**Product**
A dual-circuit foot brake valve with its own mounting, for air-braked trucks and buses. It meters tank air to two separate brake circuits in step with the driver's foot.

**Who needs it**
Vehicle builders whose pedal works the valve through a pull rod.

**Goals**
- Each pedal position gives its own steady pressure.
- If either circuit loses its air, the other still brakes and releases.
- The rest position is set once at the works and stays set.

**Targets**
- 8 bar in both circuits, tight from -40 to +80 °C
- Braking starts below 250 N of rod pull
- Full pressure by 2,100 N and within 16 mm of rod travel
- Circuits within 0.3 bar of each other
- Air ways no narrower than an 8 mm bore
- Withstands 2,800 N at the rod (700 N of foot, 4:1 pedal)
- At most 3.2 kg, 235 mm long, 130 mm wide and 320 mm high

**Fits to**
- Pedal box cheeks 106 mm apart, free space below them
- Three M10 screws: one in front on the centreline, two 190 mm behind it, 79 mm apart
- Rod fork DIN 71752 G12 x 24, pulling level to the rear; pin 96.5 mm above the mounting's top face and 54 mm behind the front screw
- Four M22 x 1.5 lines: supplies come in level, deliveries leave downwards

**Environment**
Road spray, salt and dirt. It must reach the vehicle line clean inside.

**Business**
- 40,000 a year; middle price, cost watched closely
- We are a vehicle air-brake maker with the usual access to machining, press work, forging, foundries, plastics and rubber moulding, welding, heat treatment, finishing and catalogue parts.

---

**What the foot has to balance**

A valve that gives each pedal position its own pressure is a force balance. The foot loads a spring, the spring loads a piston, and delivered air pushes the piston back until the inlet shuts. The piston's area therefore sets both the pedal force and the accuracy.

I take a 62 mm bore. A 20 mm exhaust seat in its middle leaves 2,705 mm² for the air, so 8 bar gives 2,164 N. Springs and seal drag bring the force on the plunger to about 2,420 N. A 70 mm bore would need about 3,080 N there, or some 2,350 N at the rod with the lever below, which is over the limit. A 50 mm bore fails the other way. I estimate that drag and spring differences on the second piston come to 76 N. Over 2,705 mm² that is 0.28 bar; over the 1,650 mm² of the small bore it is more than 0.4 bar.

The rod pulls level and the piston moves down, so I need a cranked lever. Its eye is 49.5 mm above the pivot and its roller 39 mm behind it. At full pressure the arms have become 48.3 and 36.9 mm, so the pull is 2,420 x 36.9 / 48.3 = 1,850 N. Equal arms would ask for 2,420 N. A 2:1 lever would need 21 mm of rod travel against the 16 allowed.

**Two circuits from one foot**

Two foot-loaded pistons side by side are the obvious layout. With this bore they need twice the force, about 3,700 N at the rod, which is more than the driver can give. Smaller pistons would bring that down, but the same seal drag would then spread over about half the area.

I put the circuits in line instead. The foot works only the upper, primary piston. Its delivered air pushes a relay piston below, which meters the secondary circuit and adds nothing to the foot's load. If the primary air is lost, the primary piston closes a 1 mm gap and meets the relay's stem. Its 4.5 mm stroke then still opens the lower inlet by 2 mm.

Release needs as much thought. A shoulder screw ties the pistons together, so the rising primary lifts the relay. If the secondary circuit has failed and the pedal is let go quickly, air still holds the relay down. The tie then gives up to 5 mm against its own spring. A light assist spring makes the relay follow the primary down and cancels the lower poppet's spring.

**Inlets that don't fight the pedal**

A plain disc on a 28 mm seat would be held shut by 0.8 N/mm² x 616 mm² = 493 N. That alone puts the start of braking far above 250 N. So each poppet is a sleeve of the same 28 mm diameter, and two small holes lead delivery air under its end. Tank pressure then hardly loads it, and a 48 N spring shuts it against about 26 N of seal drag. The sleeve is anodised aluminium with a nitrile face moulded on. Its hollow middle is the exhaust way, so both circuits vent straight down past one rubber flap.

The sleeves slide in moulded acetal guides, with 0.4 mm of play because acetal shrinks towards them in the cold. The pistons are moulded in PBT-GF30 with 0.3 mm of play. Their sealing lands are turned, so no parting line crosses a seal.

**The spring the driver feels**

This spring must carry about 2,400 N over 9 mm. A steel coil of 7 mm wire on a 34 mm mean diameter needs about 2.3 working coils and is some 30 mm long when solid. A 26.5 mm block of natural rubber, 65 Shore A, does it in 17.5 mm. It also starts softly, at about 170 N/mm, and stiffens. Full pressure comes at about 10.7 mm of plunger travel, which is 13.8 mm at the rod. The plunger's head stops on its guide at 13 mm.

Rubber takes a set, so it can't define the rest position. A return spring of 146 N, less the assist spring's 52 N, lifts everything until the lever's tail meets an M8 stop screw with a locknut. Both pistons then still hang 1.5 mm below their own stops.

**Castings, bracket and lever**

The valve body is two die castings in A380, split so that each poppet and guide can be loaded from below. At 40,000 a year the dies pay for cored chambers, and only working faces, bores, ports and drillings are machined. Die casting asks for draft, even walls and flats where drills start. Deliveries must leave downwards, so each has a vertical and a level drilling, and a screw plug closes the level one's outer end.

The bracket is a third die casting, ribbed underneath. About its lower edge the full pull gives 2,800 N x 118.5 mm = 330 N·m, or 1.75 kN on the front screw, 190 mm ahead of the rear pair. The rim on its deck would hold water, so there are four 7 mm drains inside it.

The lever is sand cast in ductile iron, because yoke, fork, tail and eye then come in one piece. It turns on a 10 mm steel shaft in composite bushes. At the full pull with the plunger on its stop, the shaft carries about 4.6 kN. Over the 12.5 mm from bush centre to ear centre, half of that bends it to about 300 MPa, which tempered 42CrMo4 bears. The roller is bearing steel and the plunger is case-hardened, and ground where it runs.

Four M8 x 90 bolts clamp both housings to the bracket. Air at 8 bar parts the housings with about 3.6 kN, or 0.9 kN a bolt. Tightened to 12 N·m, each bolt holds roughly 7.5 kN.

I buy the O-rings, circlips, bolts, locknut, plugs with their sealing rings, bushes, spring pin, roller axle, breather filter, and the tie's screw, insert and washers.

**Building it**

Poppet, spring, washer and guide go into each housing from below, held by a circlip. The exhaust cover follows in the lower one. The relay piston enters the upper housing from below and the primary from above, and the tie then keeps both in. The housings meet on their joint ring, and the rubber spring and its seat go in. The bracket is completed separately, so that the shaft's spring pin is driven with the bracket on an anvil. Then it is bolted on, the stop screw is set, the valve is tested and the ports are capped.

**Against the brief**

- **Start of braking:** met by calculation at nominal drag. The springs give 205 N and drag some 50 to 70 N, so about 270 N on the plunger and 215 N at the rod. Seals that drag 1.4 times as much bring it to about 230 N. The 20 N then left below the limit are 25 N at the plunger, so the springs' load tolerances have yet to be set within that, and the start measured in the cold.
- **Full pressure:** met by calculation with new rubber, at 1,850 N and 13.8 mm. The softest rubber of its grade takes it to about 14.8 mm. Set adds to that: 1.5 mm of it, the pistons' whole reserve, would make 16.8 mm, a miss. So I still need a compound that sets by less than 0.9 mm, proven by ageing.
- **Circuits within 0.3 bar:** missed at the worst drag. I estimate 0.28 bar rising and 0.30 falling, which is on the limit. With 1.4 times the drag it would be 0.35 or more and a miss. So before release the relay piston and the lower poppet need lower-drag seals that keep drag and spring differences within 0.03 N/mm² x 2,705 mm² = 81 N at their worst. Less squeeze on the present O-rings won't do it, since at worst they keep only about 3%. The new seals' section, material and grooves have still to be worked out, and their drag and their tightness at -40 °C proven. The model doesn't have these lower-drag seals yet.
- **Tight at 8 bar, -40 to +80 °C:** to be tested. Nominal squeeze is 10% on the pistons, 12.5% on the stems and 15% on the sleeves. At the ends of tolerance and temperature I estimate as little as 3%. The nitrile must be a low-temperature compound, and the poppets' closing at -40 °C needs proving.
- **Air ways:** met by size. The narrowest drilling is 9 mm, or 64 mm² against 50. Flow is to be tested.
- **2,800 N at the rod:** shaft and front screw have margin on paper, with 300 MPa against a yield of about 900 and 1.75 kN against a proof load of about 34 kN (class 8.8); the complete unit is to be tested.
- **One circuit lost:** met by geometry; strength to be tested. With the primary out, the relay's stem carries about 2.2 kN on about 55 mm², or 40 MPa. That contact and the primary piston's web, at an estimated 45 MPa, are the first places to look if anyone wants a higher pressure.
- **Steady pressure at each position, and release:** to be tested on first samples.
- **Size and mass:** met, at about 211 x 116 x 289 mm and 2.8 kg, against 235 x 130 x 320 mm and 3.2 kg.
- **Interfaces:** met. The side pads are 105 mm across, and the lever's eye is 11.5 mm thick with a 12 mm hole, 96.5 mm above the deck and 54 mm behind the front screw. The rear screws are 190 mm back and 79 mm apart. All four ports are M22 x 1.5, supplies level and deliveries down.
- **Rest setting:** met by the locked screw.
- **Clean delivery:** met by four caps. Spray and salt are to be tested; the breather filter is renewed only at overhaul.
- **Price:** not costed; parts, dies and assembly must be priced at 40,000 a year before release.

design.py (build123d, millimetres) builds the pieces and their assembly, and ends with product, the parts list, where each made piece names the folder of its shop programs. Its other words: bodies: what moves as one, the first standing still; joins: how the copies of a body hold; joints: a tree, each at 0 in the pose drawn; holds_by: the pair that keeps a setting, or hand, or load; stops: copies that meet at the end of a range; followers: pushed along until they touch; springs: their two ends; order: each copy with the way it comes from, and how far; show: about six seconds of the product at work; stands: false if it is held, hung or bolted down; mounted: what a wall, door or bench holds; part_of: the larger machine; yearly: how many are made in a year; spec: the ratings, loads, sizes and flows of such a product. Part 1 of 2:

FILE: design.py
"""Dual-circuit foot brake valve with lever and pedal bracket, released."""
import math
from functools import cache

from build123d import *

STAND = (Align.CENTER, Align.CENTER, Align.MIN)
HANG = (Align.CENTER, Align.CENTER, Align.MAX)

# Heights above the floor
SKIRT_Z = 6  # the exhaust cover's guard stands out under the skirt
LOWER_H, UPPER_H, PAD_H = 85, 63, 26
JOINT_Z = SKIRT_Z + LOWER_H
TOP_Z = JOINT_Z + UPPER_H
DECK_Z = TOP_Z + PAD_H

# Flange and bolts
BOLT_XY, BOLT_HOLE, BOLT_FACE_D, FLANGE_T = 32, 9, 18, 12
FLANGE_MID, FLANGE_CORNER, FLANGE_R = 42.5, 39.5, 8
BOLTS = [(x, y) for x in (-BOLT_XY, BOLT_XY) for y in (-BOLT_XY, BOLT_XY)]
SPIGOT_D, SPIGOT_H, SPIGOT_PLAY, REGISTER_H = 72, 7, 0.06, 7.5
JOINT_SEAL_D, JOINT_SEAL_H = 75.3, 2.7  # recess for O-ring 72 x 2
SPIGOT_LEAD = (1.1, 1.9)  # lead-in for that ring, across and deep

# Ports: M22 x 1.5 to ISO 4039; the tapped depth is 14 of full thread and the tap's lead
PORT_D, PORT_PITCH, PORT_THREAD, PORT_DEPTH, BOSS_D = 22, 1.5, 18, 20.5, 33
BELL = [(0, 0), (BOSS_D / 2, 0, 0.8), (BOSS_D / 2, -6, 3), (14, -9.5, 2), (14, -19.5, 4)]  # mouth of the two downward ports
PASSAGE_D = 10.5  # drillings
PORT_12 = Plane((-43, 0, 31.5), x_dir=(0, 0, -1), z_dir=(-1, 0, 0))  # on the lower housing
PORT_22 = Plane((0, -48, 2), x_dir=(1, 0, 0), z_dir=(0, 0, -1))
FRONT = Plane((0, -61, 50), x_dir=(1, 0, 0), z_dir=(0, -1, 0))
FRONT_PLUG_D, FRONT_THREAD, FRONT_DEPTH, BLIND_BOSS = 18, 15, 17.5, 26.5
FRONT_SEAT_D, FRONT_RIM = 27, 1  # the plug's seat is sunk into its boss
SUPPLY_DEPTH, DELIVERY_DEPTH, DELIVERY_RISE, RISER_D, RISER_DEPTH, RISER_SHIFT = 28, 45, 1.5, 9, 50, 4.25
RISER_START = 36  # the neck of port 22 is cored this deep, to a flat on which the riser's drill starts
UPPER_TURN, PARTING, PASS_BOLT, INLET_Y, LEG_Y = 45, 24, 12.5, 15, 71  # the upper housing has its bolts on its own axes; drillings pass beside them
PORT_11 = Plane((70.5, INLET_Y, PARTING), x_dir=(0, 0, -1), z_dir=(1, 0, 0))
PORT_21 = Plane((PASS_BOLT, LEG_Y, -62), x_dir=(1, 0, 0), z_dir=(0, 0, -1))
CROSS = Plane((PASS_BOLT, LEG_Y + 18, PARTING - 10), x_dir=(0, 0, -1), z_dir=(0, 1, 0))  # plugged drilling from the leg inward
CROSS_PLUG_D, CROSS_THREAD, CROSS_DEPTH, INLET_DEPTH = 12, 16, 64, 61.5
LEG_DEPTH = CROSS.origin.Z - PORT_21.origin.Z

# Poppets, the same in both circuits; depths are from the inlet seat
# They are balanced: the sleeve has the inlet seat's diameter, its bore the exhaust seat's, and two holes lead delivery air under its end
LOWER_SEAT, UPPER_SEAT = 41, 29
SEAT_D, SEAT_FACE_D, GUIDE_D, SHOULDER, WASHER_DEPTH, WASHER_T, GUIDE_H = 28, 33, 40, 17.8, 18, 1, 10
CLIP_DEPTH = WASHER_DEPTH + WASHER_T + GUIDE_H
CLIP_BORE, CLIP_GROOVE, CLIP_SLOT, CLIP_T = 42, 44.5, 1.85, 1.75  # DIN 472, 42: the guide's O-ring passes the groove untouched
STEP_DEPTH = CLIP_DEPTH - 1.7  # where that bore steps in
SLEEVE_D, SLEEVE_BORE, SLEEVE_L, HEAD_D, HEAD_BORE, HEAD_T, FACE_T = SEAT_D, 20, 22, 32, 17.6, 1.8, 2
RECESS_D, RECESS_L, BALANCE_R, BALANCE_D = 26, 4.5, 12.15, 1.6
RING_SEAT, GUIDE_FLOOR, GUIDE_FOOT, GUIDE_PLAY, LIFT = 2.7, 2.4, 1.5, 0.2, 2.5
SLEEVE_PLAY = 0.4  # the acetal guide shrinks towards its sleeve in the cold
WASHER = (GUIDE_D - 0.3, SLEEVE_D + 0.5, WASHER_T)
LEAD, SLEEVE_LEAD = (0.7, 1.2), (0.6, 1.5)  # lead-ins for O-rings, across and deep

# Sliding O-rings are greased, and squeezed 10% on a piston, 15% round a sleeve and 12.5% on a stem: they drag 23, 16 and 10 N
SLEEVE_GLAND, STEM_D, STEM_ROOT, STEM_RING_DEPTH = 31.4, 19.8, 16.5, 11  # the relay's stem and the lower guide's tube seal inside the sleeves
BORE, PISTON_D, RING_ROOT, RING_GROOVE = 62, 61.7, 56.6, 4
TUBE_RING = CLIP_DEPTH - STEM_RING_DEPTH
TUBE_H = TUBE_RING + 3

# Pistons
# At rest both hang RESERVE under their stops, so the return spring holds the lever on its screw even after the rubber has taken a set
RESERVE = 1.5
PRIMARY_SKIRT, PRIMARY_RING, PRIMARY_DISC, PRIMARY_GAP, WEB_T = 13, 7, (-9, -5), 2, 4
RELAY_RIM, RELAY_RING, RELAY_DISC, RELAY_GAP, STEM_GAP = 9, 4.5, 3.5, 1.5, 1
RELAY_RIBS, RELAY_RIB_T, GUSSET_R, GUSSET_H = 12, 2.4, 27, 10
STEM_H, STEM_RING, POST_D = 40, SPIGOT_H + UPPER_SEAT - STEM_RING_DEPTH, 10
POST_TOP = STEM_H + STEM_GAP + WEB_T
STEM_LAND, STEM_BORE = (STEM_RING - 13, STEM_RING + 3), [(6.5, RELAY_DISC - RELAY_RIM), (6, POST_TOP - 9)]
PRIMARY_WEB = STEM_H + STEM_GAP - SPIGOT_H - UPPER_H
PRIMARY_STROKE = PRIMARY_GAP + LIFT
RELAY_STROKE = PRIMARY_STROKE - STEM_GAP
RELAY_Z = JOINT_Z - SPIGOT_H
FLOOR = 5  # chamber floor above each seat
RUBBER_H, RUBBER_FREE, SEAT_T, SEAT_OD, PILOT_D = 26, 26.5, 4, 42, 14

# Tie between the pistons: a shoulder screw cages the relay spring on the relay's post, and the primary lifts it by the lower washer
TIE_D, TIE_L, TIE_THREAD, TIE_THREAD_L, INSERT_D = 5, 25, 4, 8, 5
TIE_WASHER_D, TIE_WASHER_T = 15, 1
TIE_STROKE, POST_LEAD = RELAY_STROKE + RESERVE, 0.8  # the post leaves the primary's web on this stroke, and a chamfer leads it back in

# Springs: wire, outer diameter, active coils, free length, fitted length
POPPET_SPRING = (1.9, 32.4, 2, 38, WASHER_DEPTH - FACE_T - HEAD_T)  # 48 N
RETURN_SPRING = (2.8, 41, 2, 46, UPPER_H + PRIMARY_DISC[0] - UPPER_SEAT - FLOOR)  # 146 N
RELAY_SPRING = (2, 15.2, 4.5, 29.2, TIE_L - 2 * TIE_WASHER_T)  # 98 N
ASSIST_SPRING = (1.8, 29.5, 2, 33, SPIGOT_H + UPPER_SEAT - CLIP_DEPTH + RELAY_RIM - RELAY_DISC)  # 48 N with the relay on the lower poppet

# Exhaust, port 3
COVER_D, COVER_T, COVER_SEAT = 52, 2, 7.5
COVER_GROOVE, COVER_SLOT, COVER_CLIP_T = 55, 2.15, 2  # DIN 472, 52
FLAP_D, FLAP_T, BUTTON_D = 31, 1.5, 5
TIGHT = 0.09  # by which the cover and the caps' barbs exceed their holes
GATE_FLAT = 0.8  # on the rims of the cover and the guides: it keeps the gate's vestige off the housing's bore

# Bracket; heights are from the deck
BASE_W, BASE_L, BASE_T = 100, 210, 22
DECK_T, RIB_T = 4.5, 3.5
MOUNTS, MOUNT_D, MOUNT_CHAMFER = [(0, -94), (-39.5, 96), (39.5, 96)], 10.5, 0.5  # for M10 screws
EAR_X, EAR_T, EAR_W, EAR_H = 43.3, 11.6, 26, 56
WAIST_X, WAIST_L, WAIST_DRAFT = 47.8, 33, 3
RIM_W, RIM_H, RIM_FRONT, RIM_REAR = 95, 12, -84, 94.5
DRAIN_D, DRAIN_X, DRAIN_Y = 7, 14, 73  # four drains through the deck, inside the rim
PIVOT_Y, PIVOT_H, SHAFT_D, SHAFT_L, SHAFT_PLAY = -37.5, 47, 10, 97, 0.03
PIN_D, PIN_L, PIN_PROUD, PIN_DEPTH, SHAFT_CHAMFER = 3, 24, 4, 22, 0.8
STOP_Y, STOP_H, STOP_AF, STOP_HEAD, STOP_L = -64.5, 22, 16, 4.5, 30
STOP_CROWN = [(0, 0), (7.8, 0), (9.4, -0.9), (9.4, -STOP_HEAD)]  # the head before it is trimmed
BOLT_THREAD, BOLT_DEPTH = 18, 20.5
COLLAR_D, COLLAR_H, GUIDE_TOP, VENT_Y = 59, 7, 15, 19
FILTER_Y, FILTER_D, FILTER_H, FILTER_BOSS = 33.5, 8, 5, 13  # in the breather

# Lever, from its pivot
BLADE_T, YOKE_W, YOKE_GAP, YOKE_FRONT, YOKE_REAR, YOKE_SLOPE = 12, 71.5, 46, -15.5, 14.5, 16
EYE, EYE_R = (-2.5, 49.5), 12
EYE_D, EYE_T, EYE_FACE = 12, 11.5, 19  # for a fork end DIN 71752 G12 x 24: faced down to EYE_FACE under its centre
BUSH_D, BUSH_L, BUSH_FLANGE, BUSH_CHAMFER = 12, 12, 18, 1
ROLLER, ROLLER_D, ROLLER_W, AXLE_D, FORK_W = (39, -2), 18, 12, 8, 24
AXLE_M6, AXLE_SEAT, AXLE_CHAMFER = 8.011, 7.99, 0.5  # the dowel in the middle of its tolerance, and its reamed seat
ROLLER_PLAY, ROLLER_CHAMFER = 0.05, 0.6  # ground to run on the bought pin
SLOT_W, SLOT_START, SLOT_ROOF, SLOT_R = 12.4, 27, 8.5, 4.5

# Plunger
STROKE, PLUNGER_D, PLUNGER_PLAY, PLUNGER_HEAD_D, PLUNGER_HEAD = 13, 18, 0.06, 24, 8
NECK_D, NECK_W, PILOT_L, PILOT_PLAY, RELIEF_D, RELIEF_W = 19, 3, 6, 0.2, 17.2, 2
PLUNGER_TOP = PIVOT_H + ROLLER[1] - ROLLER_D / 2
RUBBER_Z = TOP_Z + PRIMARY_DISC[1]
PLUNGER_L = DECK_Z + PLUNGER_TOP - RUBBER_Z - RUBBER_H - SEAT_T
SWING = math.degrees(math.asin((STROKE - ROLLER[1]) / math.hypot(*ROLLER)) + math.atan2(ROLLER[1], ROLLER[0]))

# Shipping cap
CAP_D, CAP_T, TAB_L, TAB_W, TAB_RIM = 32.5, 2, 37, 15, 3
CAP_PLUG_D, CAP_PLUG, CAP_BARBS = 20.2, 8, (-2, -5)  # the plug clears the thread's crests; its barbs bend over them


def outline(*points):
    """A polygon; a third number rounds that corner."""
    with BuildSketch() as sketch:
        Polygon(*[p[:2] for p in points], align=None)
        for p in points:
            if len(p) == 3:
                fillet(sketch.vertices().sort_by_distance((p[0], p[1], 0))[0], p[2])
    face = sketch.face()
    return face if face.normal_at().Z > 0 else -face


def turned(*points):
    """A solid about Z from (radius, height) corners."""
    with BuildPart() as solid:
        with BuildSketch(Plane.XZ):
            add(outline(*points))
        revolve(axis=Axis.Z)
    return solid.part


def drilled(d, depth, point=140):
    """A drilled hole from z = 0 down."""
    return turned((0, 0), (d / 2, 0), (d / 2, -depth), (0, -depth - d / 2 / math.tan(math.radians(point / 2))))


def tapped(d, pitch, thread, depth, point=180):
    """A countersunk, tapped hole from z = 0 down."""
    with BuildPart() as hole:
        add(drilled(round(d - pitch, 1), depth, point))
        add(turned((0, 0), (d / 2 + 0.4, 0), (d / 2, -0.4), (d / 2, -thread), (0, -thread)))
    return hole.part


def port():
    return tapped(PORT_D, PORT_PITCH, PORT_THREAD, PORT_DEPTH)


def countersink(d, size):
    """The chamfer of a hole's mouth, from z = 0 down."""
    return turned((0, 0), (d / 2 + size, 0), (0, -d / 2 - size))


def blended(body, feature, radius):
    """Body and feature as one, with a fillet where they meet."""
    whole = body + feature
    return whole.fillet(radius, new_edges(body, feature, combined=whole))


def footed(feature, radius):
    """What stands above z = 0, with a fillet round its foot."""
    deck = Solid.make_cylinder(150, 50, Plane.XY.offset(-50))
    whole = deck + feature
    foot, = [wire for face in whole.faces() for wire in face.inner_wires()]
    return whole.fillet(radius, foot.edges()) - deck


def softened(solid, radius, above=-math.inf):
    """Rounds the sharp edges that reach above a height."""
    normals = {}
    for face in solid.faces():
        for edge in face.edges():
            normals.setdefault(edge, []).append(face.normal_at(edge @ 0.5))
    return solid.fillet(radius, [edge for edge, n in normals.items() if (edge @ 0.5).Z > above and n[0].get_angle(n[-1]) > 20])


def prism(plane, face, start, end):
    """A face on a plane, drawn from one offset to another."""
    return Solid.extrude(plane.offset(start) * face, plane.z_dir * (end - start))


def tapered(face, z, height, angle):
    """A face at z, drawn up or down with draft."""
    solid = Solid.extrude_taper(face, (0, 0, abs(height)), angle)
    return Pos(0, 0, z) * (solid if height > 0 else solid.mirror(Plane.XY))


def eased(face, radius):
    """A pocket's outline with its corners rounded."""
    with BuildSketch() as sketch:
        add(face)
        offset(amount=-radius)
        offset(amount=radius)
    return sketch.face()


def spider(ring, boss, link):
    """A round with the four bolt bosses tied to it."""
    with BuildSketch() as sketch:
        Circle(ring)
        with PolarLocations(BOLT_XY * math.sqrt(2), 4, 45):
            Circle(boss)
            Rectangle(2 * boss, link, align=(Align.MAX, Align.CENTER))
        offset(amount=1)
        offset(amount=-1)
    return sketch.face()


def flange_outline(inset=0):
    mid, corner, r = FLANGE_MID - inset, FLANGE_CORNER - inset, FLANGE_R - inset
    return outline((mid, 0, 60), (corner, corner, r), (0, mid, 30), (-corner, corner, r),
                   (-mid, 0, 60), (-corner, -corner, r), (0, -mid, 30), (corner, -corner, r))


def flange_slot(side, width=3.2):  # cores out the flange beside a bolt
    with BuildSketch() as slot:
        SlotArc(Edge.make_line((38.9 - width / 2, side * 17), (36.6 - width / 2, side * 23)), width)
    return slot.face()


def seat_core():
    """The supply chamber and the lip of the inlet seat, as cast; z = 0 is the seat."""
    r = SEAT_D / 2
    return turned((0, FLOOR / 2), (r - 0.35, FLOOR / 2), (r - 0.15, -0.4), (r + 0.25, -0.4), (r + 1.4, 1.5, 0.8), (18.1, 1.5, 1), (18.7, -SHOULDER - 0.4),
                  (19.2, -SHOULDER - 0.4), (19.4, -STEP_DEPTH - 0.4), (20.3, -STEP_DEPTH - 0.4), (20.6, -37), (0, -37))


def seat_cut(mouth):
    """Seat face, guide bore with its lead-in, and the wider bore with the circlip groove, down to its mouth."""
    r, wide, groove = GUIDE_D / 2, CLIP_BORE / 2, CLIP_GROOVE / 2
    return turned((0, 0), (SEAT_FACE_D / 2, 0), (SEAT_FACE_D / 2, -SHOULDER), (r, -SHOULDER), (r, LEAD[1] - STEP_DEPTH),
                  (r + LEAD[0], -STEP_DEPTH), (wide, -STEP_DEPTH), (wide, -CLIP_DEPTH), (groove, -CLIP_DEPTH),
                  (groove, -CLIP_DEPTH - CLIP_SLOT), (wide, -CLIP_DEPTH - CLIP_SLOT), (wide, -mouth), (0, -mouth))


@cache
def lower_shell():
    """The lower housing's outside; its die parts at x = 0."""
    r, reach = BOSS_D / 2, PORT_12.origin.X
    body = turned((0, 0), (31, 0, 0.8), (31, 7.5, 3), (28.5, 10, 2), (28, 13.5, 3), (24.5, 17.5, 3), (24, 54.5, 4), (36, 65, 3), (36, 75), (0, 75))
    # Port 12 and the blind boss opposite
    side = PORT_12.location * turned((0, 0), (r, 0, 0.8), (r + 0.8, reach), (r - 0.5, reach - BLIND_BOSS, 1.5), (0, reach - BLIND_BOSS))
    boss = FRONT.location * turned((0, FRONT_RIM), (r - 1.7, FRONT_RIM), (r, -1.5, 3), (r, -11, 5), (11, -17, 4), (11, -45), (0, -45))
    neck = PORT_22.location * turned(*BELL, (12, -23, 3), (11.8, -38, 10), (9, -46), (0, -46))
    with BuildPart() as shell:
        add(blended(blended(body, side, 2.5), blended(boss, neck, 3), 2))
        draft = outline((-50, LOWER_H), (-50, LOWER_H - FLANGE_T), (0, LOWER_H - FLANGE_T - 1), (50, LOWER_H - FLANGE_T), (50, LOWER_H))
        add(prism(Plane.XY, flange_outline(), 0, LOWER_H) & prism(Plane.XZ, draft, -50, 50))  # flange
        with BuildSketch(Plane.YZ):  # rib on the parting line
            add(outline((-43.3, LOWER_H - 0.5), (-43.8, 70.5, 4), (-55, 66), (-48, 55), (-30, 55), (-30, 70), (-38, LOWER_H - 0.5)))
        extrude(amount=1.7, both=True, taper=3)
        with BuildSketch(Plane.YZ):  # web behind port 22
            add(outline((-36, 3), (-27, 3), (-20, 45), (-42, 45)))
        extrude(amount=2, both=True, taper=3)
        with BuildSketch(Plane.YZ.offset(BLIND_BOSS)):  # recess in the blind boss
            with Locations((0, PORT_12.origin.Z)):
                Circle(12.5)
        extrude(amount=-2.5, taper=10, mode=Mode.SUBTRACT)
        with BuildSketch(PORT_12):  # relief under port 12
            with Locations((r + 1, 0)):
                SlotOverall(13, 4.5, rotation=90)
        extrude(amount=-r - 1, taper=2, mode=Mode.SUBTRACT)
    return shell.part


@cache
def lower_cores():  # what the top and the bottom slide form
    floor, ledge, step = LOWER_SEAT + FLOOR, LOWER_H - SPIGOT_H - RELAY_RIM - RELAY_STROKE + 0.4, LOWER_H - SPIGOT_H
    with BuildPart() as top:
        add(turned((0, floor - FLOOR / 2), (SEAT_D / 2 - 0.35, floor - FLOOR / 2), (SEAT_D / 2, floor), (18.5, floor, 1), (19.3, 56, 2), (27.8, 62.8, 1.5),
                   (28, ledge), (30.1, ledge), (30.6, step), (35.2, step), (35.5, LOWER_H + 1), (0, LOWER_H + 1)))
        with Locations(*[(x, y, LOWER_H + 1) for x, y in BOLTS]):
            Cone(BOLT_HOLE / 2 - 0.2, BOLT_HOLE / 2 + 0.5, FLANGE_T + 2, align=HANG)
        with PolarLocations(0, 4):
            add([tapered(flange_slot(side), LOWER_H + 1, -10, 3) for side in (-1, 1)])
    with BuildPart() as bottom:
        add(Pos(0, 0, LOWER_SEAT) * seat_core())
        add(turned((0, COVER_SEAT - 0.4), (25.2, COVER_SEAT - 0.4), (25.7, -1), (0, -1)))
        with Locations(PORT_22.location):
            add(turned((0, 1), (7.5, 1), (6.3, -RISER_START, 2), (0, -RISER_START)))
            with Locations((0, -RISER_SHIFT, -RISER_START)):
                Cone(RISER_D / 2 + 0.3, RISER_D / 2 + 0.7, RISER_START - PORT_DEPTH + 1, align=STAND)
    return top.part, bottom.part


def make_lower_housing():
    step, ledge = LOWER_H - REGISTER_H, LOWER_H - SPIGOT_H - RELAY_RIM - RELAY_STROKE
    recess, clip = LOWER_H - JOINT_SEAL_H, COVER_SEAT - COVER_T
    with BuildPart() as housing:
        add(lower_shell())
        add(lower_cores(), mode=Mode.SUBTRACT)
        add(turned((0, ledge), (BORE / 2, ledge), (BORE / 2, step - LEAD[1]), (BORE / 2 + LEAD[0], step), (SPIGOT_D / 2, step), (SPIGOT_D / 2, recess),
                   (JOINT_SEAL_D / 2, recess), (JOINT_SEAL_D / 2, LOWER_H), (0, LOWER_H)), mode=Mode.SUBTRACT)  # relay bore, register, seal recess
        add(Pos(0, 0, LOWER_SEAT) * seat_cut(LOWER_SEAT - COVER_SEAT), mode=Mode.SUBTRACT)
        add(turned((0, COVER_SEAT), (COVER_D / 2, COVER_SEAT), (COVER_D / 2, clip), (COVER_GROOVE / 2, clip), (COVER_GROOVE / 2, clip - COVER_SLOT),
                   (COVER_D / 2, clip - COVER_SLOT), (COVER_D / 2, 0), (0, 0)), mode=Mode.SUBTRACT)  # exhaust cover's seat
        with Locations(*[(x, y, LOWER_H - FLANGE_T) for x, y in BOLTS]):
            Cylinder(BOLT_FACE_D / 2, 2, align=HANG, mode=Mode.SUBTRACT)  # spot faces
        with Locations(PORT_12.location, PORT_22.location):
            add(port(), mode=Mode.SUBTRACT)
        with Locations(PORT_12.location):
            add(drilled(PASSAGE_D, SUPPLY_DEPTH), mode=Mode.SUBTRACT)
        with Locations(FRONT.location):
            Cylinder(FRONT_SEAT_D / 2, FRONT_RIM, align=STAND, mode=Mode.SUBTRACT)
            add(tapped(FRONT_PLUG_D, PORT_PITCH, FRONT_THREAD, FRONT_DEPTH), mode=Mode.SUBTRACT)
        with Locations(FRONT.location * Pos(0, DELIVERY_RISE)):
            add(drilled(PASSAGE_D, DELIVERY_DEPTH), mode=Mode.SUBTRACT)
        with Locations(PORT_22.location * Pos(0, -RISER_SHIFT)):
            add(drilled(RISER_D, RISER_DEPTH), mode=Mode.SUBTRACT)
    return housing.part

@cache
def upper_shell():
    """The upper housing's outside; its die parts at the top of the tall flange."""
    r, top, turn = BOSS_D / 2, PORT_21.origin.Z - PARTING, Rot(0, 0, UPPER_TURN)
    spigot, (across, deep) = (SPIGOT_D - SPIGOT_PLAY) / 2, SPIGOT_LEAD
    arm = outline((PASS_BOLT - 9.9, PARTING), (PASS_BOLT - 9.5, PARTING - 19.5, 9), (PASS_BOLT + 9.5, PARTING - 19.5, 9), (PASS_BOLT + 9.9, PARTING))
    with BuildPart() as shell:
        add(turn * tapered(flange_outline(0.9), PARTING, -PARTING, 1))
        add(turn * tapered(spider(36.3, 8, 5), PARTING, UPPER_H - PARTING, 0.8))  # cylinder and bolt columns
        add(turned((0, 0), (spigot, 0), (spigot, deep - SPIGOT_H), (spigot - across, -SPIGOT_H), (0, -SPIGOT_H)))
        add(PORT_11.location * turned((0, 0), (r, 0, 0.8), (r, -22, 2), (9.5, -24.5, 2), (9.5, -47), (0, -47)))  # boss of port 11
        add(PORT_21.location * turned(*BELL, (11, -25, 3), (11, top), (0, top)))  # leg of port 21
        add(prism(Plane.XZ, arm, -30, -CROSS.origin.Y))  # arm that carries the leg
    return shell.part


@cache
def upper_cores():  # what the cavity and the core half form
    floor, ledge, roof = UPPER_SEAT + FLOOR, UPPER_H - PRIMARY_SKIRT - PRIMARY_STROKE + 0.4, UPPER_SEAT + 1
    columns, meet, turn = PolarLocations(BOLT_XY * math.sqrt(2), 4), UPPER_H / 2, Rot(0, 0, UPPER_TURN)
    with BuildPart() as top:
        add(turned((0, floor - FLOOR / 2), (SEAT_D / 2 - 0.35, floor - FLOOR / 2), (SEAT_D / 2, floor), (29.2, floor), (29.6, ledge), (30.1, ledge),
                   (30.6, UPPER_H + 1), (0, UPPER_H + 1)))
        with BuildSketch(mode=Mode.PRIVATE) as window:  # to the relay chamber and port 21
            SlotArc(Edge.make_circle(27.3, start_angle=0, end_angle=45), 3.4)
        with PolarLocations(0, 4, 80, 280):
            add(tapered(window.face(), floor, roof - floor, 4))
        with BuildSketch(mode=Mode.PRIVATE) as pockets:  # in the tall flange, except where the drillings pass
            add(turn * flange_outline(3.3))
            add(turn * spider(36.5, 8.2, 5.4), mode=Mode.SUBTRACT)
            with PolarLocations(38, 4, 45):
                Rectangle(10, 12, mode=Mode.SUBTRACT)
            Rectangle(50, 50, align=Align.MIN, mode=Mode.SUBTRACT)
        add([tapered(eased(pocket, 1.8), PARTING, 7 - PARTING, 1.8) for pocket in pockets.faces()])
        with Locations(*[place * Pos(0, 0, meet) for place in columns]):
            Cone(BOLT_HOLE / 2 - 0.1, BOLT_HOLE / 2 + 0.7, meet + 1, align=STAND)
    bridge = outline((INLET_Y - 9, PARTING - 9, 8.5), (INLET_Y + 9, PARTING - 9, 8.5), (INLET_Y + 9.8, roof + 1), (INLET_Y - 9.8, roof + 1))
    with BuildPart() as bottom:
        add(turned((24.6, -SPIGOT_H - 1), (33.7, -SPIGOT_H - 1), (33, PARTING - 3, 5), (32, roof, 1.5), (25.4, roof)))  # relay chamber
        add(prism(Plane.YZ, bridge, 0, 40), mode=Mode.SUBTRACT)  # carries the supply drilling across it
        add([turn * tapered(flange_slot(side, 4.6), -1, depth, 2.5) for side, depth in ((-1, 16.5), (1, 7))])  # under the drillings
        add(Pos(0, 0, UPPER_SEAT) * seat_core())
        with Locations(*[place * Pos(0, 0, meet) for place in columns]):
            Cone(BOLT_HOLE / 2 + 0.7, BOLT_HOLE / 2 - 0.1, meet + 1, align=HANG)
        add(PORT_21.location * turned((0, 1), (9.9, 1), (9.4, 0.5 - PORT_DEPTH), (7, 0.5 - PORT_DEPTH),
                                      (5.7, 8 - LEG_DEPTH, 2), (0, 8 - LEG_DEPTH)))  # ends under the cross drilling
    return top.part, bottom.part


def make_upper_housing():
    ledge = UPPER_H - PRIMARY_SKIRT - PRIMARY_STROKE
    with BuildPart() as housing:
        add(upper_shell())
        add(upper_cores(), mode=Mode.SUBTRACT)
        add(turned((0, ledge), (BORE / 2, ledge), (BORE / 2, UPPER_H - LEAD[1]), (BORE / 2 + LEAD[0], UPPER_H), (0, UPPER_H)), mode=Mode.SUBTRACT)
        add(Pos(0, 0, UPPER_SEAT) * seat_cut(UPPER_SEAT + SPIGOT_H), mode=Mode.SUBTRACT)
        with Locations(PORT_11.location, PORT_21.location):
            add(port(), mode=Mode.SUBTRACT)
        with Locations(PORT_11.location):
            add(drilled(PASSAGE_D, INLET_DEPTH), mode=Mode.SUBTRACT)
        with Locations(PORT_21.location):
            add(drilled(PASSAGE_D, LEG_DEPTH), mode=Mode.SUBTRACT)
        with Locations(CROSS.location):
            add(tapped(CROSS_PLUG_D, PORT_PITCH, CROSS_THREAD, CROSS_DEPTH, 140), mode=Mode.SUBTRACT)
    return housing.part


def rim():  # the curved rim on the deck
    x = RIM_W / 2
    side = [(x, RIM_FRONT + 14, 17), (x, RIM_REAR - 48, 30)]
    foot = outline((0, RIM_FRONT - 6.5, 78), *side, (0, RIM_REAR + 19.5, 27), *[(-a, b, r) for a, b, r in reversed(side)]).outer_wire()
    start = Plane(foot @ 0, x_dir=Vector(0, 0, 1).cross(foot % 0), z_dir=foot % 0)
    with BuildPart() as wall:
        with BuildSketch(start):
            add(outline((-1.3, -1), (-1.3, 0), (0, 0, 1.2), (0.5, RIM_H, 0.8), (2.8, RIM_H, 0.8), (3.3, 0, 1.2), (4.6, 0), (4.6, -1)))
        sweep(path=foot)
    return wall.part


def ear():
    """The +x ear with its two gussets."""
    inner, outer, front, rear = EAR_X - EAR_T / 2, EAR_X + EAR_T / 2, PIVOT_Y - EAR_W / 2, PIVOT_Y + EAR_W / 2
    across = outline((inner - 0.9, 0), (inner, EAR_H), (outer, EAR_H), (outer + 0.5, 28, 20), (WAIST_X, 13), (WAIST_X, 0))
    along = outline((front - 1, 0), (front, EAR_H), (rear, EAR_H), (rear + 1, 0))
    post = softened(prism(Plane.XZ, across, 0, 70) & prism(Plane.YZ, along, 0, 60), 0.8, 1)
    gussets = []
    for y, height, toe in ((front + 2, 23.5, (13, front - 5)), (rear - 2.5, 19, (23, rear - 1.5))):
        ridge = Plane.YZ.offset(EAR_X + 1) * outline((y - 3.6, -1), (y - 1.8, height, 1.5), (y + 1.8, height, 1.5), (y + 3.6, -1))
        gussets.append(Solid.extrude(ridge, Vector(toe[0] - EAR_X - 1, toe[1] - y, -height) * 1.1))
    return [footed(part, 1.5) for part in (post, *gussets)]


def waist(reach, top):
    """Where the +x side steps in under its ear; the ends have draft for the side slide."""
    inner = WAIST_L / 2
    outer = inner + (reach - WAIST_X) * math.tan(math.radians(WAIST_DRAFT))
    plan = outline((WAIST_X, PIVOT_Y - inner), (reach, PIVOT_Y - outer), (reach, PIVOT_Y + outer), (WAIST_X, PIVOT_Y + inner))
    return prism(Plane.XY, plan, -BASE_T, top)


def ear_pocket():  # cored into the +x ear by a side slide
    with BuildPart() as pocket:
        with BuildSketch(Plane.YZ.offset(52)):
            with Locations((PIVOT_Y, 20)):
                RectangleRounded(EAR_W - 8, 36, 4)
            with Locations((PIVOT_Y, PIVOT_H)), GridLocations(17, 9.5, 2, 2):
                Circle(1.8)
        extrude(amount=-10.5, taper=3)
    return pocket.part


@cache
def bracket_shell():
    """The bracket's outside; its die parts at the lower edge."""
    with BuildPart() as shell:
        with BuildSketch(Plane.XY.offset(-BASE_T)):
            RectangleRounded(BASE_W + 1, BASE_L + 1, 2.5)
        extrude(amount=BASE_T, taper=1.3)
        fillet(shell.edges().group_by(Axis.Z)[-1], 1.2)
        with BuildSketch(Plane.XY.offset(-BASE_T)):  # side pads
            with GridLocations(BASE_W - 1, BASE_L - 23, 2, 2):
                RectangleRounded(6, 19, 1)
        extrude(amount=BASE_T - 1.5, taper=1.3)
        add(rim())
        add(ear())
        add([part.mirror(Plane.YZ) for part in ear()])
        for recess in (waist(WAIST_X + 6, 3), ear_pocket()):
            add([recess, recess.mirror(Plane.YZ)], mode=Mode.SUBTRACT)
        add(turned((0, 0), (COLLAR_D / 2 + 0.1, 0), (COLLAR_D / 2 - 0.1, COLLAR_H, 2), (13.3, COLLAR_H, 1.5),
                   (13, GUIDE_TOP), (0, GUIDE_TOP)))  # collar and guide
        add(tapered(spider(33, 7.2, 4), -BASE_T, BASE_T - PAD_H, 3))  # seat for the upper housing
        with BuildSketch(Plane.XY.offset(-BASE_T)):  # boss of the breather
            with Locations((0, FILTER_Y)):
                Circle(FILTER_BOSS / 2)
        extrude(amount=BASE_T - PAD_H, taper=3)
    return shell.part


@cache
def bracket_cores():  # ribbed pockets, the spring's room with its breather, the mounting holes and the drains
    with BuildPart() as cores:
        with BuildSketch(mode=Mode.PRIVATE) as pockets:
            RectangleRounded(BASE_W - 6, BASE_L - 7, 3)
            with Locations((-WAIST_X, PIVOT_Y), (WAIST_X, PIVOT_Y)):
                Rectangle(6, WAIST_L + 6, mode=Mode.SUBTRACT)
            Rectangle(RIB_T, BASE_L, mode=Mode.SUBTRACT)
            with Locations(*[(0, y) for y in (STOP_Y, 0, -STOP_Y)]):
                Rectangle(BASE_W, RIB_T, mode=Mode.SUBTRACT)
            add(spider(33.1, 7.3, 4.2), mode=Mode.SUBTRACT)
            with GridLocations(BASE_W - 10, 2 * BOLT_XY, 2, 2):
                Rectangle(18, RIB_T, mode=Mode.SUBTRACT)
            with Locations((0, STOP_Y)):
                Circle(7.5, mode=Mode.SUBTRACT)
            with Locations((0, FILTER_Y)):
                Circle(FILTER_BOSS / 2 + 0.1, mode=Mode.SUBTRACT)
            with Locations(*MOUNTS):
                Circle(MOUNT_D / 2 + 3.7, mode=Mode.SUBTRACT)
        add([softened(tapered(eased(pocket, 2), -BASE_T, BASE_T - DECK_T, 2.2), 1, -DECK_T - 1) for pocket in pockets.faces()])
        add(turned((0, -PAD_H - 1), (28.7, -PAD_H - 1), (27.7, -DECK_T), (25.5, -DECK_T + 2),
                   (25.2, COLLAR_H - 4, 2), (13.3, COLLAR_H - 4, 1), (13, 0), (0, 0)))
        with BuildSketch(Plane.XY.offset(-PAD_H - 1)):
            with Locations((0, FILTER_Y)):
                Rectangle(5, FILTER_BOSS + 2)
        extrude(amount=4.5, taper=5)
        seat, r = FILTER_H - PAD_H, FILTER_D / 2
        add(Pos(0, FILTER_Y) * turned((0, -PAD_H - 1), (r, -PAD_H - 1), (r - 0.3, seat), (r - 1.2, seat),
                                      (r - 1.8, -DECK_T - 2, 1), (0, -DECK_T - 2)))  # the filter's pocket
        with Locations(*[(x, y, -BASE_T) for x, y in MOUNTS]):
            Cone(MOUNT_D / 2 + 0.8, MOUNT_D / 2, BASE_T, align=STAND)
        with GridLocations(2 * DRAIN_X, 2 * DRAIN_Y, 2, 2):
            Cone(DRAIN_D / 2 + 0.4, DRAIN_D / 2, DECK_T + 1, align=HANG)
    return cores.part


def make_bracket():
    with BuildPart() as bracket:
        add(bracket_shell())
        add(bracket_cores(), mode=Mode.SUBTRACT)
        Cylinder(PLUNGER_D / 2, GUIDE_TOP, align=STAND, mode=Mode.SUBTRACT)
        with Locations((0, VENT_Y, 0)):  # the boot's vent
            Cylinder(PIN_D / 2, GUIDE_TOP, align=STAND, mode=Mode.SUBTRACT)
        with Locations(*[Location((x, y, -PAD_H), (180, 0, 0)) for x, y in BOLTS]):
            add(tapped(8, 1.25, BOLT_THREAD, BOLT_DEPTH, 140), mode=Mode.SUBTRACT)
        with Locations(*MOUNTS):
            add(countersink(MOUNT_D, MOUNT_CHAMFER), mode=Mode.SUBTRACT)
        with Locations((0, STOP_Y, 0)):
            add(tapped(8, 1.25, BASE_T, BASE_T), mode=Mode.SUBTRACT)
        with Locations((0, PIVOT_Y, PIVOT_H)):
            Cylinder(SHAFT_D / 2, BASE_W + 4, rotation=(0, 90, 0), mode=Mode.SUBTRACT)
        with Locations((-EAR_X, PIVOT_Y, EAR_H)):
            add(drilled(PIN_D, PIN_DEPTH), mode=Mode.SUBTRACT)
    return bracket.part


def yoke_side(grow=0):
    """The yoke seen along the pivot."""
    front, rear, bottom = YOKE_FRONT - grow, YOKE_REAR + grow, -14.5 - grow
    return outline((front, 30), (front, bottom, 5 + grow), (rear, bottom, 12 + grow), (rear, 30))


@cache
def lever_casting():
    """The lever as cast, parted at x = 0, with a core between the yoke's legs. One half is drawn along z, then laid down and mirrored."""
    cheek, gap, tail, slope = YOKE_W / 2 - 0.5, YOKE_GAP / 2, STOP_H - PIVOT_H, math.radians(YOKE_SLOPE)
    arch = outline((12.3, 0), (11.9, 20, 20), (7.3, cheek, 6), (-30, cheek), (-30, gap), (2.4, gap, 2), (2.4, 0))
    yoke = Solid.extrude(Plane.YZ.offset(YOKE_FRONT - 1) * arch, Vector(math.cos(slope), math.sin(slope)) * 35) & tapered(yoke_side(), 0, cheek + 1, 1.1)
    with BuildSketch() as blade:
        add(outline((-28.8, tail, 2), (-18, tail, 2), (-9, -11, 6), (ROLLER[0] + 3, -6, 4), (ROLLER[0] + 4, 13.5, 6), (19, 25, 10),
                    (EYE[0] + 11, EYE[1]), (EYE[0] - 11, EYE[1])))
        with Locations(EYE):
            Circle(EYE_R)
        fillet(blade.vertices().filter_by_position(Axis.Y, EYE[1] - EYE_R, EYE[1] - 1), 5)
    fork = outline((YOKE_REAR + 5, -9.5, 4), (ROLLER[0] + 7.5, -9.5, 7), (ROLLER[0] + 7.5, 5.5, 7), (YOKE_REAR + 5, 11, 4))  # for the roller
    with BuildPart() as half:
        add(blended(softened(tapered(blade.face(), 0, BLADE_T / 2, 1.5), 1.2, 1), softened(yoke, 1.5, 1), 2.5))
        add(softened(tapered(fork, 0, FORK_W / 2, 1.5), 1, 1))
        add(turned((0, cheek - 2), (BUSH_FLANGE / 2, cheek - 2), (BUSH_FLANGE / 2 - 0.2, YOKE_W / 2), (0, YOKE_W / 2)))  # thrust pad
        mirror(about=Plane.XY)
    return Plane.YZ * half.part


def make_lever():
    with BuildPart() as lever:
        add(lever_casting())
        with BuildSketch(Plane.YZ):
            Circle(BUSH_D / 2)
            with Locations(EYE):
                Circle(EYE_D / 2)
            with Locations(ROLLER):
                Circle(AXLE_SEAT / 2)
        extrude(amount=YOKE_W, both=True, mode=Mode.SUBTRACT)
        for side in (-1, 1):
            with Locations(Location((side * YOKE_W / 2, 0, 0), (0, side * 90, 0))):
                add(countersink(BUSH_D, BUSH_CHAMFER), mode=Mode.SUBTRACT)
            with Locations(Location((side * FORK_W / 2, *ROLLER), (0, side * 90, 0))):
                add(countersink(AXLE_SEAT, AXLE_CHAMFER), mode=Mode.SUBTRACT)
            with Locations((side * (EYE_T + BLADE_T) / 2, EYE[0], EYE[1] - EYE_FACE)):  # faces of the eye
                Box(BLADE_T, 4 * EYE_R, EYE_FACE + EYE_R + 1, align=STAND, mode=Mode.SUBTRACT)
        with BuildSketch(Plane.XY.offset(SLOT_ROOF)):
            with Locations((0, SLOT_START + 20)):
                RectangleRounded(SLOT_W, 40, SLOT_R)
        extrude(amount=-25, mode=Mode.SUBTRACT)
    return lever.part


def make_pivot_shaft():
    with BuildPart() as shaft:
        Cylinder((SHAFT_D - SHAFT_PLAY) / 2, SHAFT_L)
        chamfer(shaft.edges().filter_by(GeomType.CIRCLE), SHAFT_CHAMFER)
        with Locations((0, 0, -EAR_X)):
            Cylinder(PIN_D / 2, SHAFT_D, rotation=(0, 90, 0), mode=Mode.SUBTRACT)
    return shaft.part


def make_roller():
    with BuildPart() as roller:
        Cylinder(ROLLER_D / 2, ROLLER_W)
        chamfer(roller.edges().filter_by(GeomType.CIRCLE), ROLLER_CHAMFER)
        Hole((AXLE_D + ROLLER_PLAY) / 2)
    return roller.part


def plunger_outline(stock=0):
    """The plunger before it is grooved, with grinding stock on its shank and top."""
    r, head, pilot, end = (PLUNGER_D - PLUNGER_PLAY) / 2 + stock, PLUNGER_HEAD_D / 2, (PILOT_D - PILOT_PLAY) / 2, -PLUNGER_L - PILOT_L
    return [(0, stock), (head - 0.5 - stock, stock), (head, -0.5), (head, -PLUNGER_HEAD), (r, -PLUNGER_HEAD), (r, 0.5 + stock - PLUNGER_L),
            (r - 0.5 - stock, -PLUNGER_L), (pilot, -PLUNGER_L), (pilot, end + 1), (pilot - 1, end), (0, end)]


def make_plunger():
    with BuildPart() as plunger:
        add(turned(*plunger_outline()))
        with Locations((0, 0, -(PLUNGER_HEAD + NECK_W) / 2)):  # neck for the boot
            add(make_disc(PLUNGER_HEAD_D, NECK_D, NECK_W), mode=Mode.SUBTRACT)
        with Locations((0, 0, -PLUNGER_HEAD - RELIEF_W)):  # relief for the grinding wheel
            add(make_disc(PLUNGER_HEAD_D, RELIEF_D, RELIEF_W), mode=Mode.SUBTRACT)
    return plunger.part


def make_boot():
    top = PLUNGER_TOP - (PLUNGER_HEAD - NECK_W) / 2
    foot, neck = COLLAR_D / 2 - 0.9, NECK_D / 2 - 0.7  # as moulded; the foot is stretched on by 3%, the neck by 8%
    return turned((foot, 0), (32.5, 0), (32.5, 5, 2), (31.3, 7, 2), (30.5, 24, 12), (14, top, 3), (neck, top),
                  (neck, top - NECK_W), (14, top - NECK_W), (15, top - 2.4), (28.8, 22.9, 10.3), (29.6, 8), (foot, 6))


def make_stop_screw():
    with BuildPart() as screw:
        with BuildSketch():
            RegularPolygon(STOP_AF / 2, 6, major_radius=False)
        extrude(amount=-STOP_HEAD)
        add(turned(*STOP_CROWN, (0, -STOP_HEAD)), mode=Mode.INTERSECT)
        add(turned((0, -STOP_HEAD), (4, -STOP_HEAD), (4, 0.9 - STOP_HEAD - STOP_L), (3.1, -STOP_HEAD - STOP_L), (0, -STOP_HEAD - STOP_L)))
    return screw.part


def make_disc(outer, inner, thickness):
    with BuildPart() as disc:
        Cylinder(outer / 2, thickness, align=STAND)
        Hole(inner / 2)
    return disc.part


def make_spring_seat():
    return make_disc(SEAT_OD, PILOT_D, SEAT_T)


def make_guide_washer():
    return make_disc(*WASHER)


def make_graduating_spring():  # 65 Shore A: 170 N/mm at first, 2400 N at 9 mm; seat and plunger close its bore against exhaust air
    return turned((9.8, 0), (20.8, 0, 1), (18, RUBBER_FREE, 2), (PILOT_D / 2, RUBBER_FREE))


def land(d, root, width, top, ring, bottom, stock):
    """Corners of a sealing land from top to bottom: turned with its O-ring groove, or, with stock, as moulded."""
    r, upper, lower = d / 2, ring + width / 2, ring - width / 2
    if stock:
        return [(r + stock, top), (r + stock + 0.015 * (top - bottom), bottom)]
    return [(r, top), (r, upper), (root / 2, upper), (root / 2, lower), (r, lower), (r, bottom)]


def nose(rim):
    """Corners of a piston's exhaust seat, outside first; it lands about 1 clear of the poppet's bore and of its balance holes."""
    return [(SLEEVE_BORE / 2 + 0.4, rim), (SLEEVE_BORE / 2 - 0.3, rim), (8.8, rim + 2.5, 2)]


def make_primary_piston(stock=0):
    (under, over), rim, web, hole = PRIMARY_DISC, UPPER_SEAT + PRIMARY_GAP - UPPER_H, PRIMARY_WEB, POST_D / 2 + 0.3
    skirt = land(PISTON_D, RING_ROOT, RING_GROOVE, -RESERVE, -PRIMARY_RING, -PRIMARY_SKIRT, stock)
    return turned((hole, web + WEB_T), (8.2, web + WEB_T, 0.6), (8.5, over, 2), (21, over, 0.6), (21.1, over + 3), (23, over + 3), (23.1, over, 0.8),
                  (26.7, over, 0.8), (26.8, -RESERVE), *skirt, (26.9, -PRIMARY_SKIRT),
                  (26.7, under, 1), (17.3, under, 0.6), (17.2, under - 3), (15.4, under - 3), (15.3, under, 0.8),
                  (11.5, under, 2), *nose(rim)[:2], (8.8, web, 0.5), (hole + POST_LEAD, web), (hole, web + POST_LEAD))

def make_relay_piston(stock=0):
    rim, over, (foot, shoulder) = LOWER_SEAT + RELAY_GAP + SPIGOT_H - LOWER_H, RELAY_DISC - RELAY_RIM, STEM_LAND
    insert, post, roof = INSERT_D / 2, POST_D / 2, STEM_BORE[1][1]
    with BuildPart() as gussets:  # under the disc: they carry the secondary air to the stem when circuit 1 has failed
        with BuildSketch(Plane.XY.offset(-RELAY_RIM)):
            with PolarLocations(SLEEVE_BORE / 2, RELAY_RIBS):
                Rectangle(GUSSET_R, RELAY_RIB_T, align=(Align.MIN, Align.CENTER))
        extrude(amount=-GUSSET_H, taper=1)
        add(turned((0, -RELAY_RIM), (GUSSET_R, -RELAY_RIM), (SLEEVE_BORE / 2, -RELAY_RIM - GUSSET_H), (0, -RELAY_RIM - GUSSET_H)), mode=Mode.INTERSECT)
    with BuildPart() as piston:
        add(turned(*STEM_BORE, (insert, roof), (insert, POST_TOP), (post - 0.1, POST_TOP), (post, STEM_H), (8, STEM_H), (8.15, shoulder, 0.8),
                   *land(STEM_D, STEM_ROOT, RING_SEAT, shoulder, STEM_RING, foot, stock), (10.5, foot - 1), (10.7, over, 1), (26.6, over, 1), (26.8, 0),
                   *land(PISTON_D, RING_ROOT, RING_GROOVE, 0, -RELAY_RING, -RELAY_RIM, stock),
                   (11.5, -RELAY_RIM, 1), *nose(rim), (8.5, -RELAY_RIM - 2.5, 2), (6.6, -RELAY_RIM + 1, 2)))
        with BuildSketch(Plane.XY.offset(over)):  # ribs, which stiffen it, centre the assist spring and stop it under the upper housing
            with PolarLocations(21.3, RELAY_RIBS):
                Rectangle(12.4, RELAY_RIB_T)
        extrude(amount=-over - RESERVE, taper=1)
        add(gussets.part)
        with BuildSketch(Plane.XY.offset(STEM_H)):  # exhaust windows
            with PolarLocations(post + 3.1, 3):
                Rectangle(6, 5)
        extrude(amount=shoulder + 2.5 - STEM_H, taper=1, mode=Mode.SUBTRACT)
    return piston.part


def make_poppet_sleeve():
    r, bore, neck, end, (across, deep) = SLEEVE_D / 2, SLEEVE_BORE / 2, -FACE_T - HEAD_T, -FACE_T - SLEEVE_L, SLEEVE_LEAD
    with BuildPart() as sleeve:
        add(turned((HEAD_BORE / 2, -FACE_T), (HEAD_D / 2, -FACE_T), (HEAD_D / 2, neck), (r, neck), (r, end + deep), (r - across, end), (RECESS_D / 2, end),
                   (RECESS_D / 2, end + RECESS_L), (bore + across, end + RECESS_L), (bore, end + RECESS_L + deep), (bore, neck), (HEAD_BORE / 2, neck)))
        with PolarLocations(BALANCE_R, 2):
            Hole(BALANCE_D / 2)
    return sleeve.part


def make_poppet_face():
    bore, r = HEAD_BORE / 2, HEAD_D / 2 - 0.4
    with BuildPart() as face:
        add(turned((bore, 0), (r, 0, 0.5), (r, -FACE_T), (bore, -FACE_T)))
        with PolarLocations(BALANCE_R, 2):
            Hole(BALANCE_D / 2)
    return face.part


def make_upper_guide():  # its floor seats the assist spring
    inner, outer, foot = (SLEEVE_D + SLEEVE_PLAY) / 2, (GUIDE_D - GUIDE_PLAY) / 2, (CLIP_BORE - GUIDE_PLAY) / 2
    step, gland = GUIDE_H - RING_SEAT, SLEEVE_GLAND / 2
    with BuildPart() as guide:
        add(turned((11.8, 0), (16, 0), (16.1, step - 2.5, 0.6), (17.9, step - 2.5, 0.6), (18, 0), (foot, 0), (foot, GUIDE_FOOT),
                   (outer, GUIDE_FOOT), (outer - 0.1, step), (18.45, step), (18.45, GUIDE_H), (gland, GUIDE_H), (gland, step),
                   (inner, step), (inner, GUIDE_FLOOR), (11.8, GUIDE_FLOOR)))
        with Locations((-foot, 0)):  # flat for the gate
            Box(2 * GATE_FLAT, GUIDE_D, GUIDE_FOOT, align=STAND, mode=Mode.SUBTRACT)
    return guide.part


def lower_guide_moulding():
    with BuildPart() as guide:
        add(make_upper_guide())
        add(turned((6.7, 0, 1), (6.5, TUBE_H), (9.3, TUBE_H), (9.75, TUBE_H - 0.8), (STEM_D / 2 + 0.05, GUIDE_FLOOR, 0.8),
                   (13, GUIDE_FLOOR), (13, 0)))  # floor of the balance room, and the exhaust tube
    return guide.part


def make_lower_guide():
    with BuildPart() as guide:
        add(lower_guide_moulding())
        with Locations((0, 0, TUBE_RING - RING_SEAT / 2)):
            add(make_disc(SLEEVE_BORE, STEM_ROOT, RING_SEAT), mode=Mode.SUBTRACT)
    return guide.part


def make_exhaust_cover():
    guard, r = COVER_T - COVER_SEAT - SKIRT_Z, (COVER_D + TIGHT) / 2
    with BuildPart() as cover:
        add(turned((BUTTON_D / 2, 0), (16.8, 0, 0.8), (17, guard), (18.7, guard), (18.9, 0, 0.8), (r, 0), (r, COVER_T), (BUTTON_D / 2, COVER_T)))
        with PolarLocations(9.5, 6):
            Cylinder(3.75, COVER_T, align=STAND, mode=Mode.SUBTRACT)
        with Locations((-r, 0)):  # flat for the gate
            Box(2 * GATE_FLAT, COVER_D, COVER_T, align=STAND, mode=Mode.SUBTRACT)
    return cover.part


def make_exhaust_flap():
    r, barb = BUTTON_D / 2, COVER_T - 0.3  # the short stem draws the flap onto the cover
    return turned((0, -FLAP_T), (FLAP_D / 2, -FLAP_T, 0.5), (FLAP_D / 2, 0), (r, 0), (r, barb), (r + 0.8, barb), (r - 1, COVER_T + 3), (0, COVER_T + 3))


def make_cap():
    r, tip = CAP_PLUG_D / 2, (PORT_D + TIGHT) / 2
    barbs = [corner for z in CAP_BARBS for corner in ((r, z), (tip, z), (tip, z - 0.5), (r, z - 1.1))]
    with BuildPart() as cap:
        with BuildSketch() as flat:
            Circle(CAP_D / 2)
            Rectangle(TAB_L, TAB_W, align=(Align.MIN, Align.CENTER))
            with Locations(((CAP_D / 2 + TAB_L - TAB_RIM) / 2, 0)):
                Rectangle(TAB_L - TAB_RIM - CAP_D / 2 - 1, TAB_W - 2 * TAB_RIM, mode=Mode.SUBTRACT)
            fillet(flat.vertices(), 0.8)
        extrude(amount=CAP_T)
        with Locations((TAB_L - TAB_RIM / 2, 0, CAP_T)):  # grip at the tab's end
            Box(TAB_RIM - 1, TAB_W - 2, 1, align=STAND)
        add(turned((0, 0), (r, 0), *barbs, (r, -CAP_PLUG, 1), (0, -CAP_PLUG)))
        add(turned((0, CAP_T), (r - 1.5, CAP_T), (r - 1.7, 1.6 - CAP_PLUG, 0.8), (0, 1.6 - CAP_PLUG)), mode=Mode.SUBTRACT)
    return cap.part


def make_spring(wire, outer, coils, free, fitted):
    return make_disc(outer, outer - 2 * wire, fitted)


def make_poppet_spring():
    return make_spring(*POPPET_SPRING)


def make_return_spring():
    return make_spring(*RETURN_SPRING)


def make_relay_spring():
    return make_spring(*RELAY_SPRING)


def make_assist_spring():
    return make_spring(*ASSIST_SPRING)


# Bought parts
def make_o_ring(bore, cord):
    with BuildPart() as ring:
        Torus((bore + cord) / 2, cord / 2)
    return ring.part


def make_hexagon(height):
    """M8 head or nut, 13 across flats."""
    with BuildPart() as hexagon:
        with BuildSketch():
            RegularPolygon(6.5, 6, major_radius=False)
        extrude(amount=height)
        add(turned((0, 0), (6.5, 0), (7.6, 0.8), (7.6, height - 0.8), (6.5, height), (0, height)), mode=Mode.INTERSECT)
    return hexagon.part


def make_bolt():
    with BuildPart() as bolt:
        add(make_hexagon(5.3))
        add(turned((0, 0), (4, 0), (4, -89.4), (3.4, -90), (0, -90)))
    return bolt.part


def make_nut():
    with BuildPart() as nut:
        add(make_hexagon(6.8))
        Hole(4)
    return nut.part


def make_insert():
    with BuildPart() as insert:
        Cylinder(INSERT_D / 2, TIE_THREAD_L, align=HANG)
        Hole(TIE_THREAD / 2)
    return insert.part


def make_filter():
    return Cylinder(FILTER_D / 2, FILTER_H, align=STAND)


def make_tie_screw():
    shank, thread, top = TIE_D / 2, TIE_THREAD / 2, TIE_L + 4
    with BuildPart() as screw:
        add(turned((0, top), (4.5, top, 0.4), (4.5, TIE_L), (shank, TIE_L), (shank, 0),
                   (1.5, 0), (1.5, -2), (thread, -2), (thread, -TIE_THREAD_L), (0, -TIE_THREAD_L)))
        with BuildSketch(Plane.XY.offset(top)):
            RegularPolygon(1.25, 6, major_radius=False)
        extrude(amount=-2, mode=Mode.SUBTRACT)
    return screw.part


def make_plug(d, length, collar, height, socket, lobes):
    with BuildPart() as plug:
        add(turned((0, height), (collar / 2, height, 1.2), (collar / 2, 0), (d / 2, 0), (d / 2, 1 - length), (d / 2 - 1, -length), (0, -length)))
        with BuildSketch(Plane.XY.offset(height)) as drive:
            if lobes:  # six-lobed socket ISO 10664
                Circle(socket / 2)
                with PolarLocations(0.6 * socket, 6):
                    Circle(0.22 * socket, mode=Mode.SUBTRACT)
                fillet(drive.vertices(), 0.05 * socket)
            else:
                RegularPolygon(socket / 2, 6, major_radius=False)
        extrude(amount=-7, mode=Mode.SUBTRACT)
    return plug.part


def make_circlip(groove, thickness, width, lug, gap):
    """DIN 472, sprung into its groove."""
    outer, hole = groove / 2, 2.5
    reach, across = outer - lug + hole, gap / 2 + hole
    turn = math.asin(across / reach)
    with BuildPart() as clip:
        with BuildSketch() as flat:
            Circle(outer + width)
            with Locations((0, -0.2 * width)):
                Circle(outer - 0.8 * width, mode=Mode.SUBTRACT)
            with Locations(Rot(0, 0, math.degrees(turn)) * Pos(-gap / 4, -outer)):
                Rectangle(2 * hole + gap / 2, 2 * lug)
            mirror(about=Plane.YZ)
            Circle(outer, mode=Mode.INTERSECT)
            Rectangle(gap, groove, align=(Align.CENTER, Align.MAX), mode=Mode.SUBTRACT)
            fillet(flat.vertices(), 0.2 * width)
            with Locations(*[(side * across, -reach * math.cos(turn)) for side in (-1, 1)]):
                Circle(hole / 2, mode=Mode.SUBTRACT)
        extrude(amount=thickness)
    return clip.part


def make_spring_pin():
    with BuildPart() as pin:
        Cylinder(PIN_D / 2, PIN_L, align=HANG)
        chamfer(pin.edges().filter_by(GeomType.CIRCLE), 0.3)
        Hole(PIN_D / 2 - 0.6)
        Box(0.4, PIN_D, PIN_L, align=(Align.CENTER, Align.MIN, Align.MAX), mode=Mode.SUBTRACT)
    return pin.part


def make_bush():
    return turned((SHAFT_D / 2, 1), (BUSH_FLANGE / 2, 1), (BUSH_FLANGE / 2, 0), (BUSH_D / 2, 0), (BUSH_D / 2, 1 - BUSH_L), (SHAFT_D / 2, 1 - BUSH_L))


def make_axle():
    r = AXLE_M6 / 2
    return turned((0, 0), (r - 0.43, 0), (r, 1.6), (r, FORK_W, 0.64), (0, FORK_W))


LOWER, UPPER, DECK = Pos(0, 0, SKIRT_Z), Location((0, 0, JOINT_Z), (0, 0, UPPER_TURN)), Pos(0, 0, DECK_Z)
PIVOT = Pos(0, PIVOT_Y, DECK_Z + PIVOT_H)
SEATS = [JOINT_Z + UPPER_SEAT, SKIRT_Z + LOWER_SEAT]
COVER_Z, TIE_Z, ASSIST_Z = SKIRT_Z + COVER_SEAT - COVER_T, RELAY_Z + POST_TOP, RELAY_Z + RELAY_DISC - RELAY_RIM
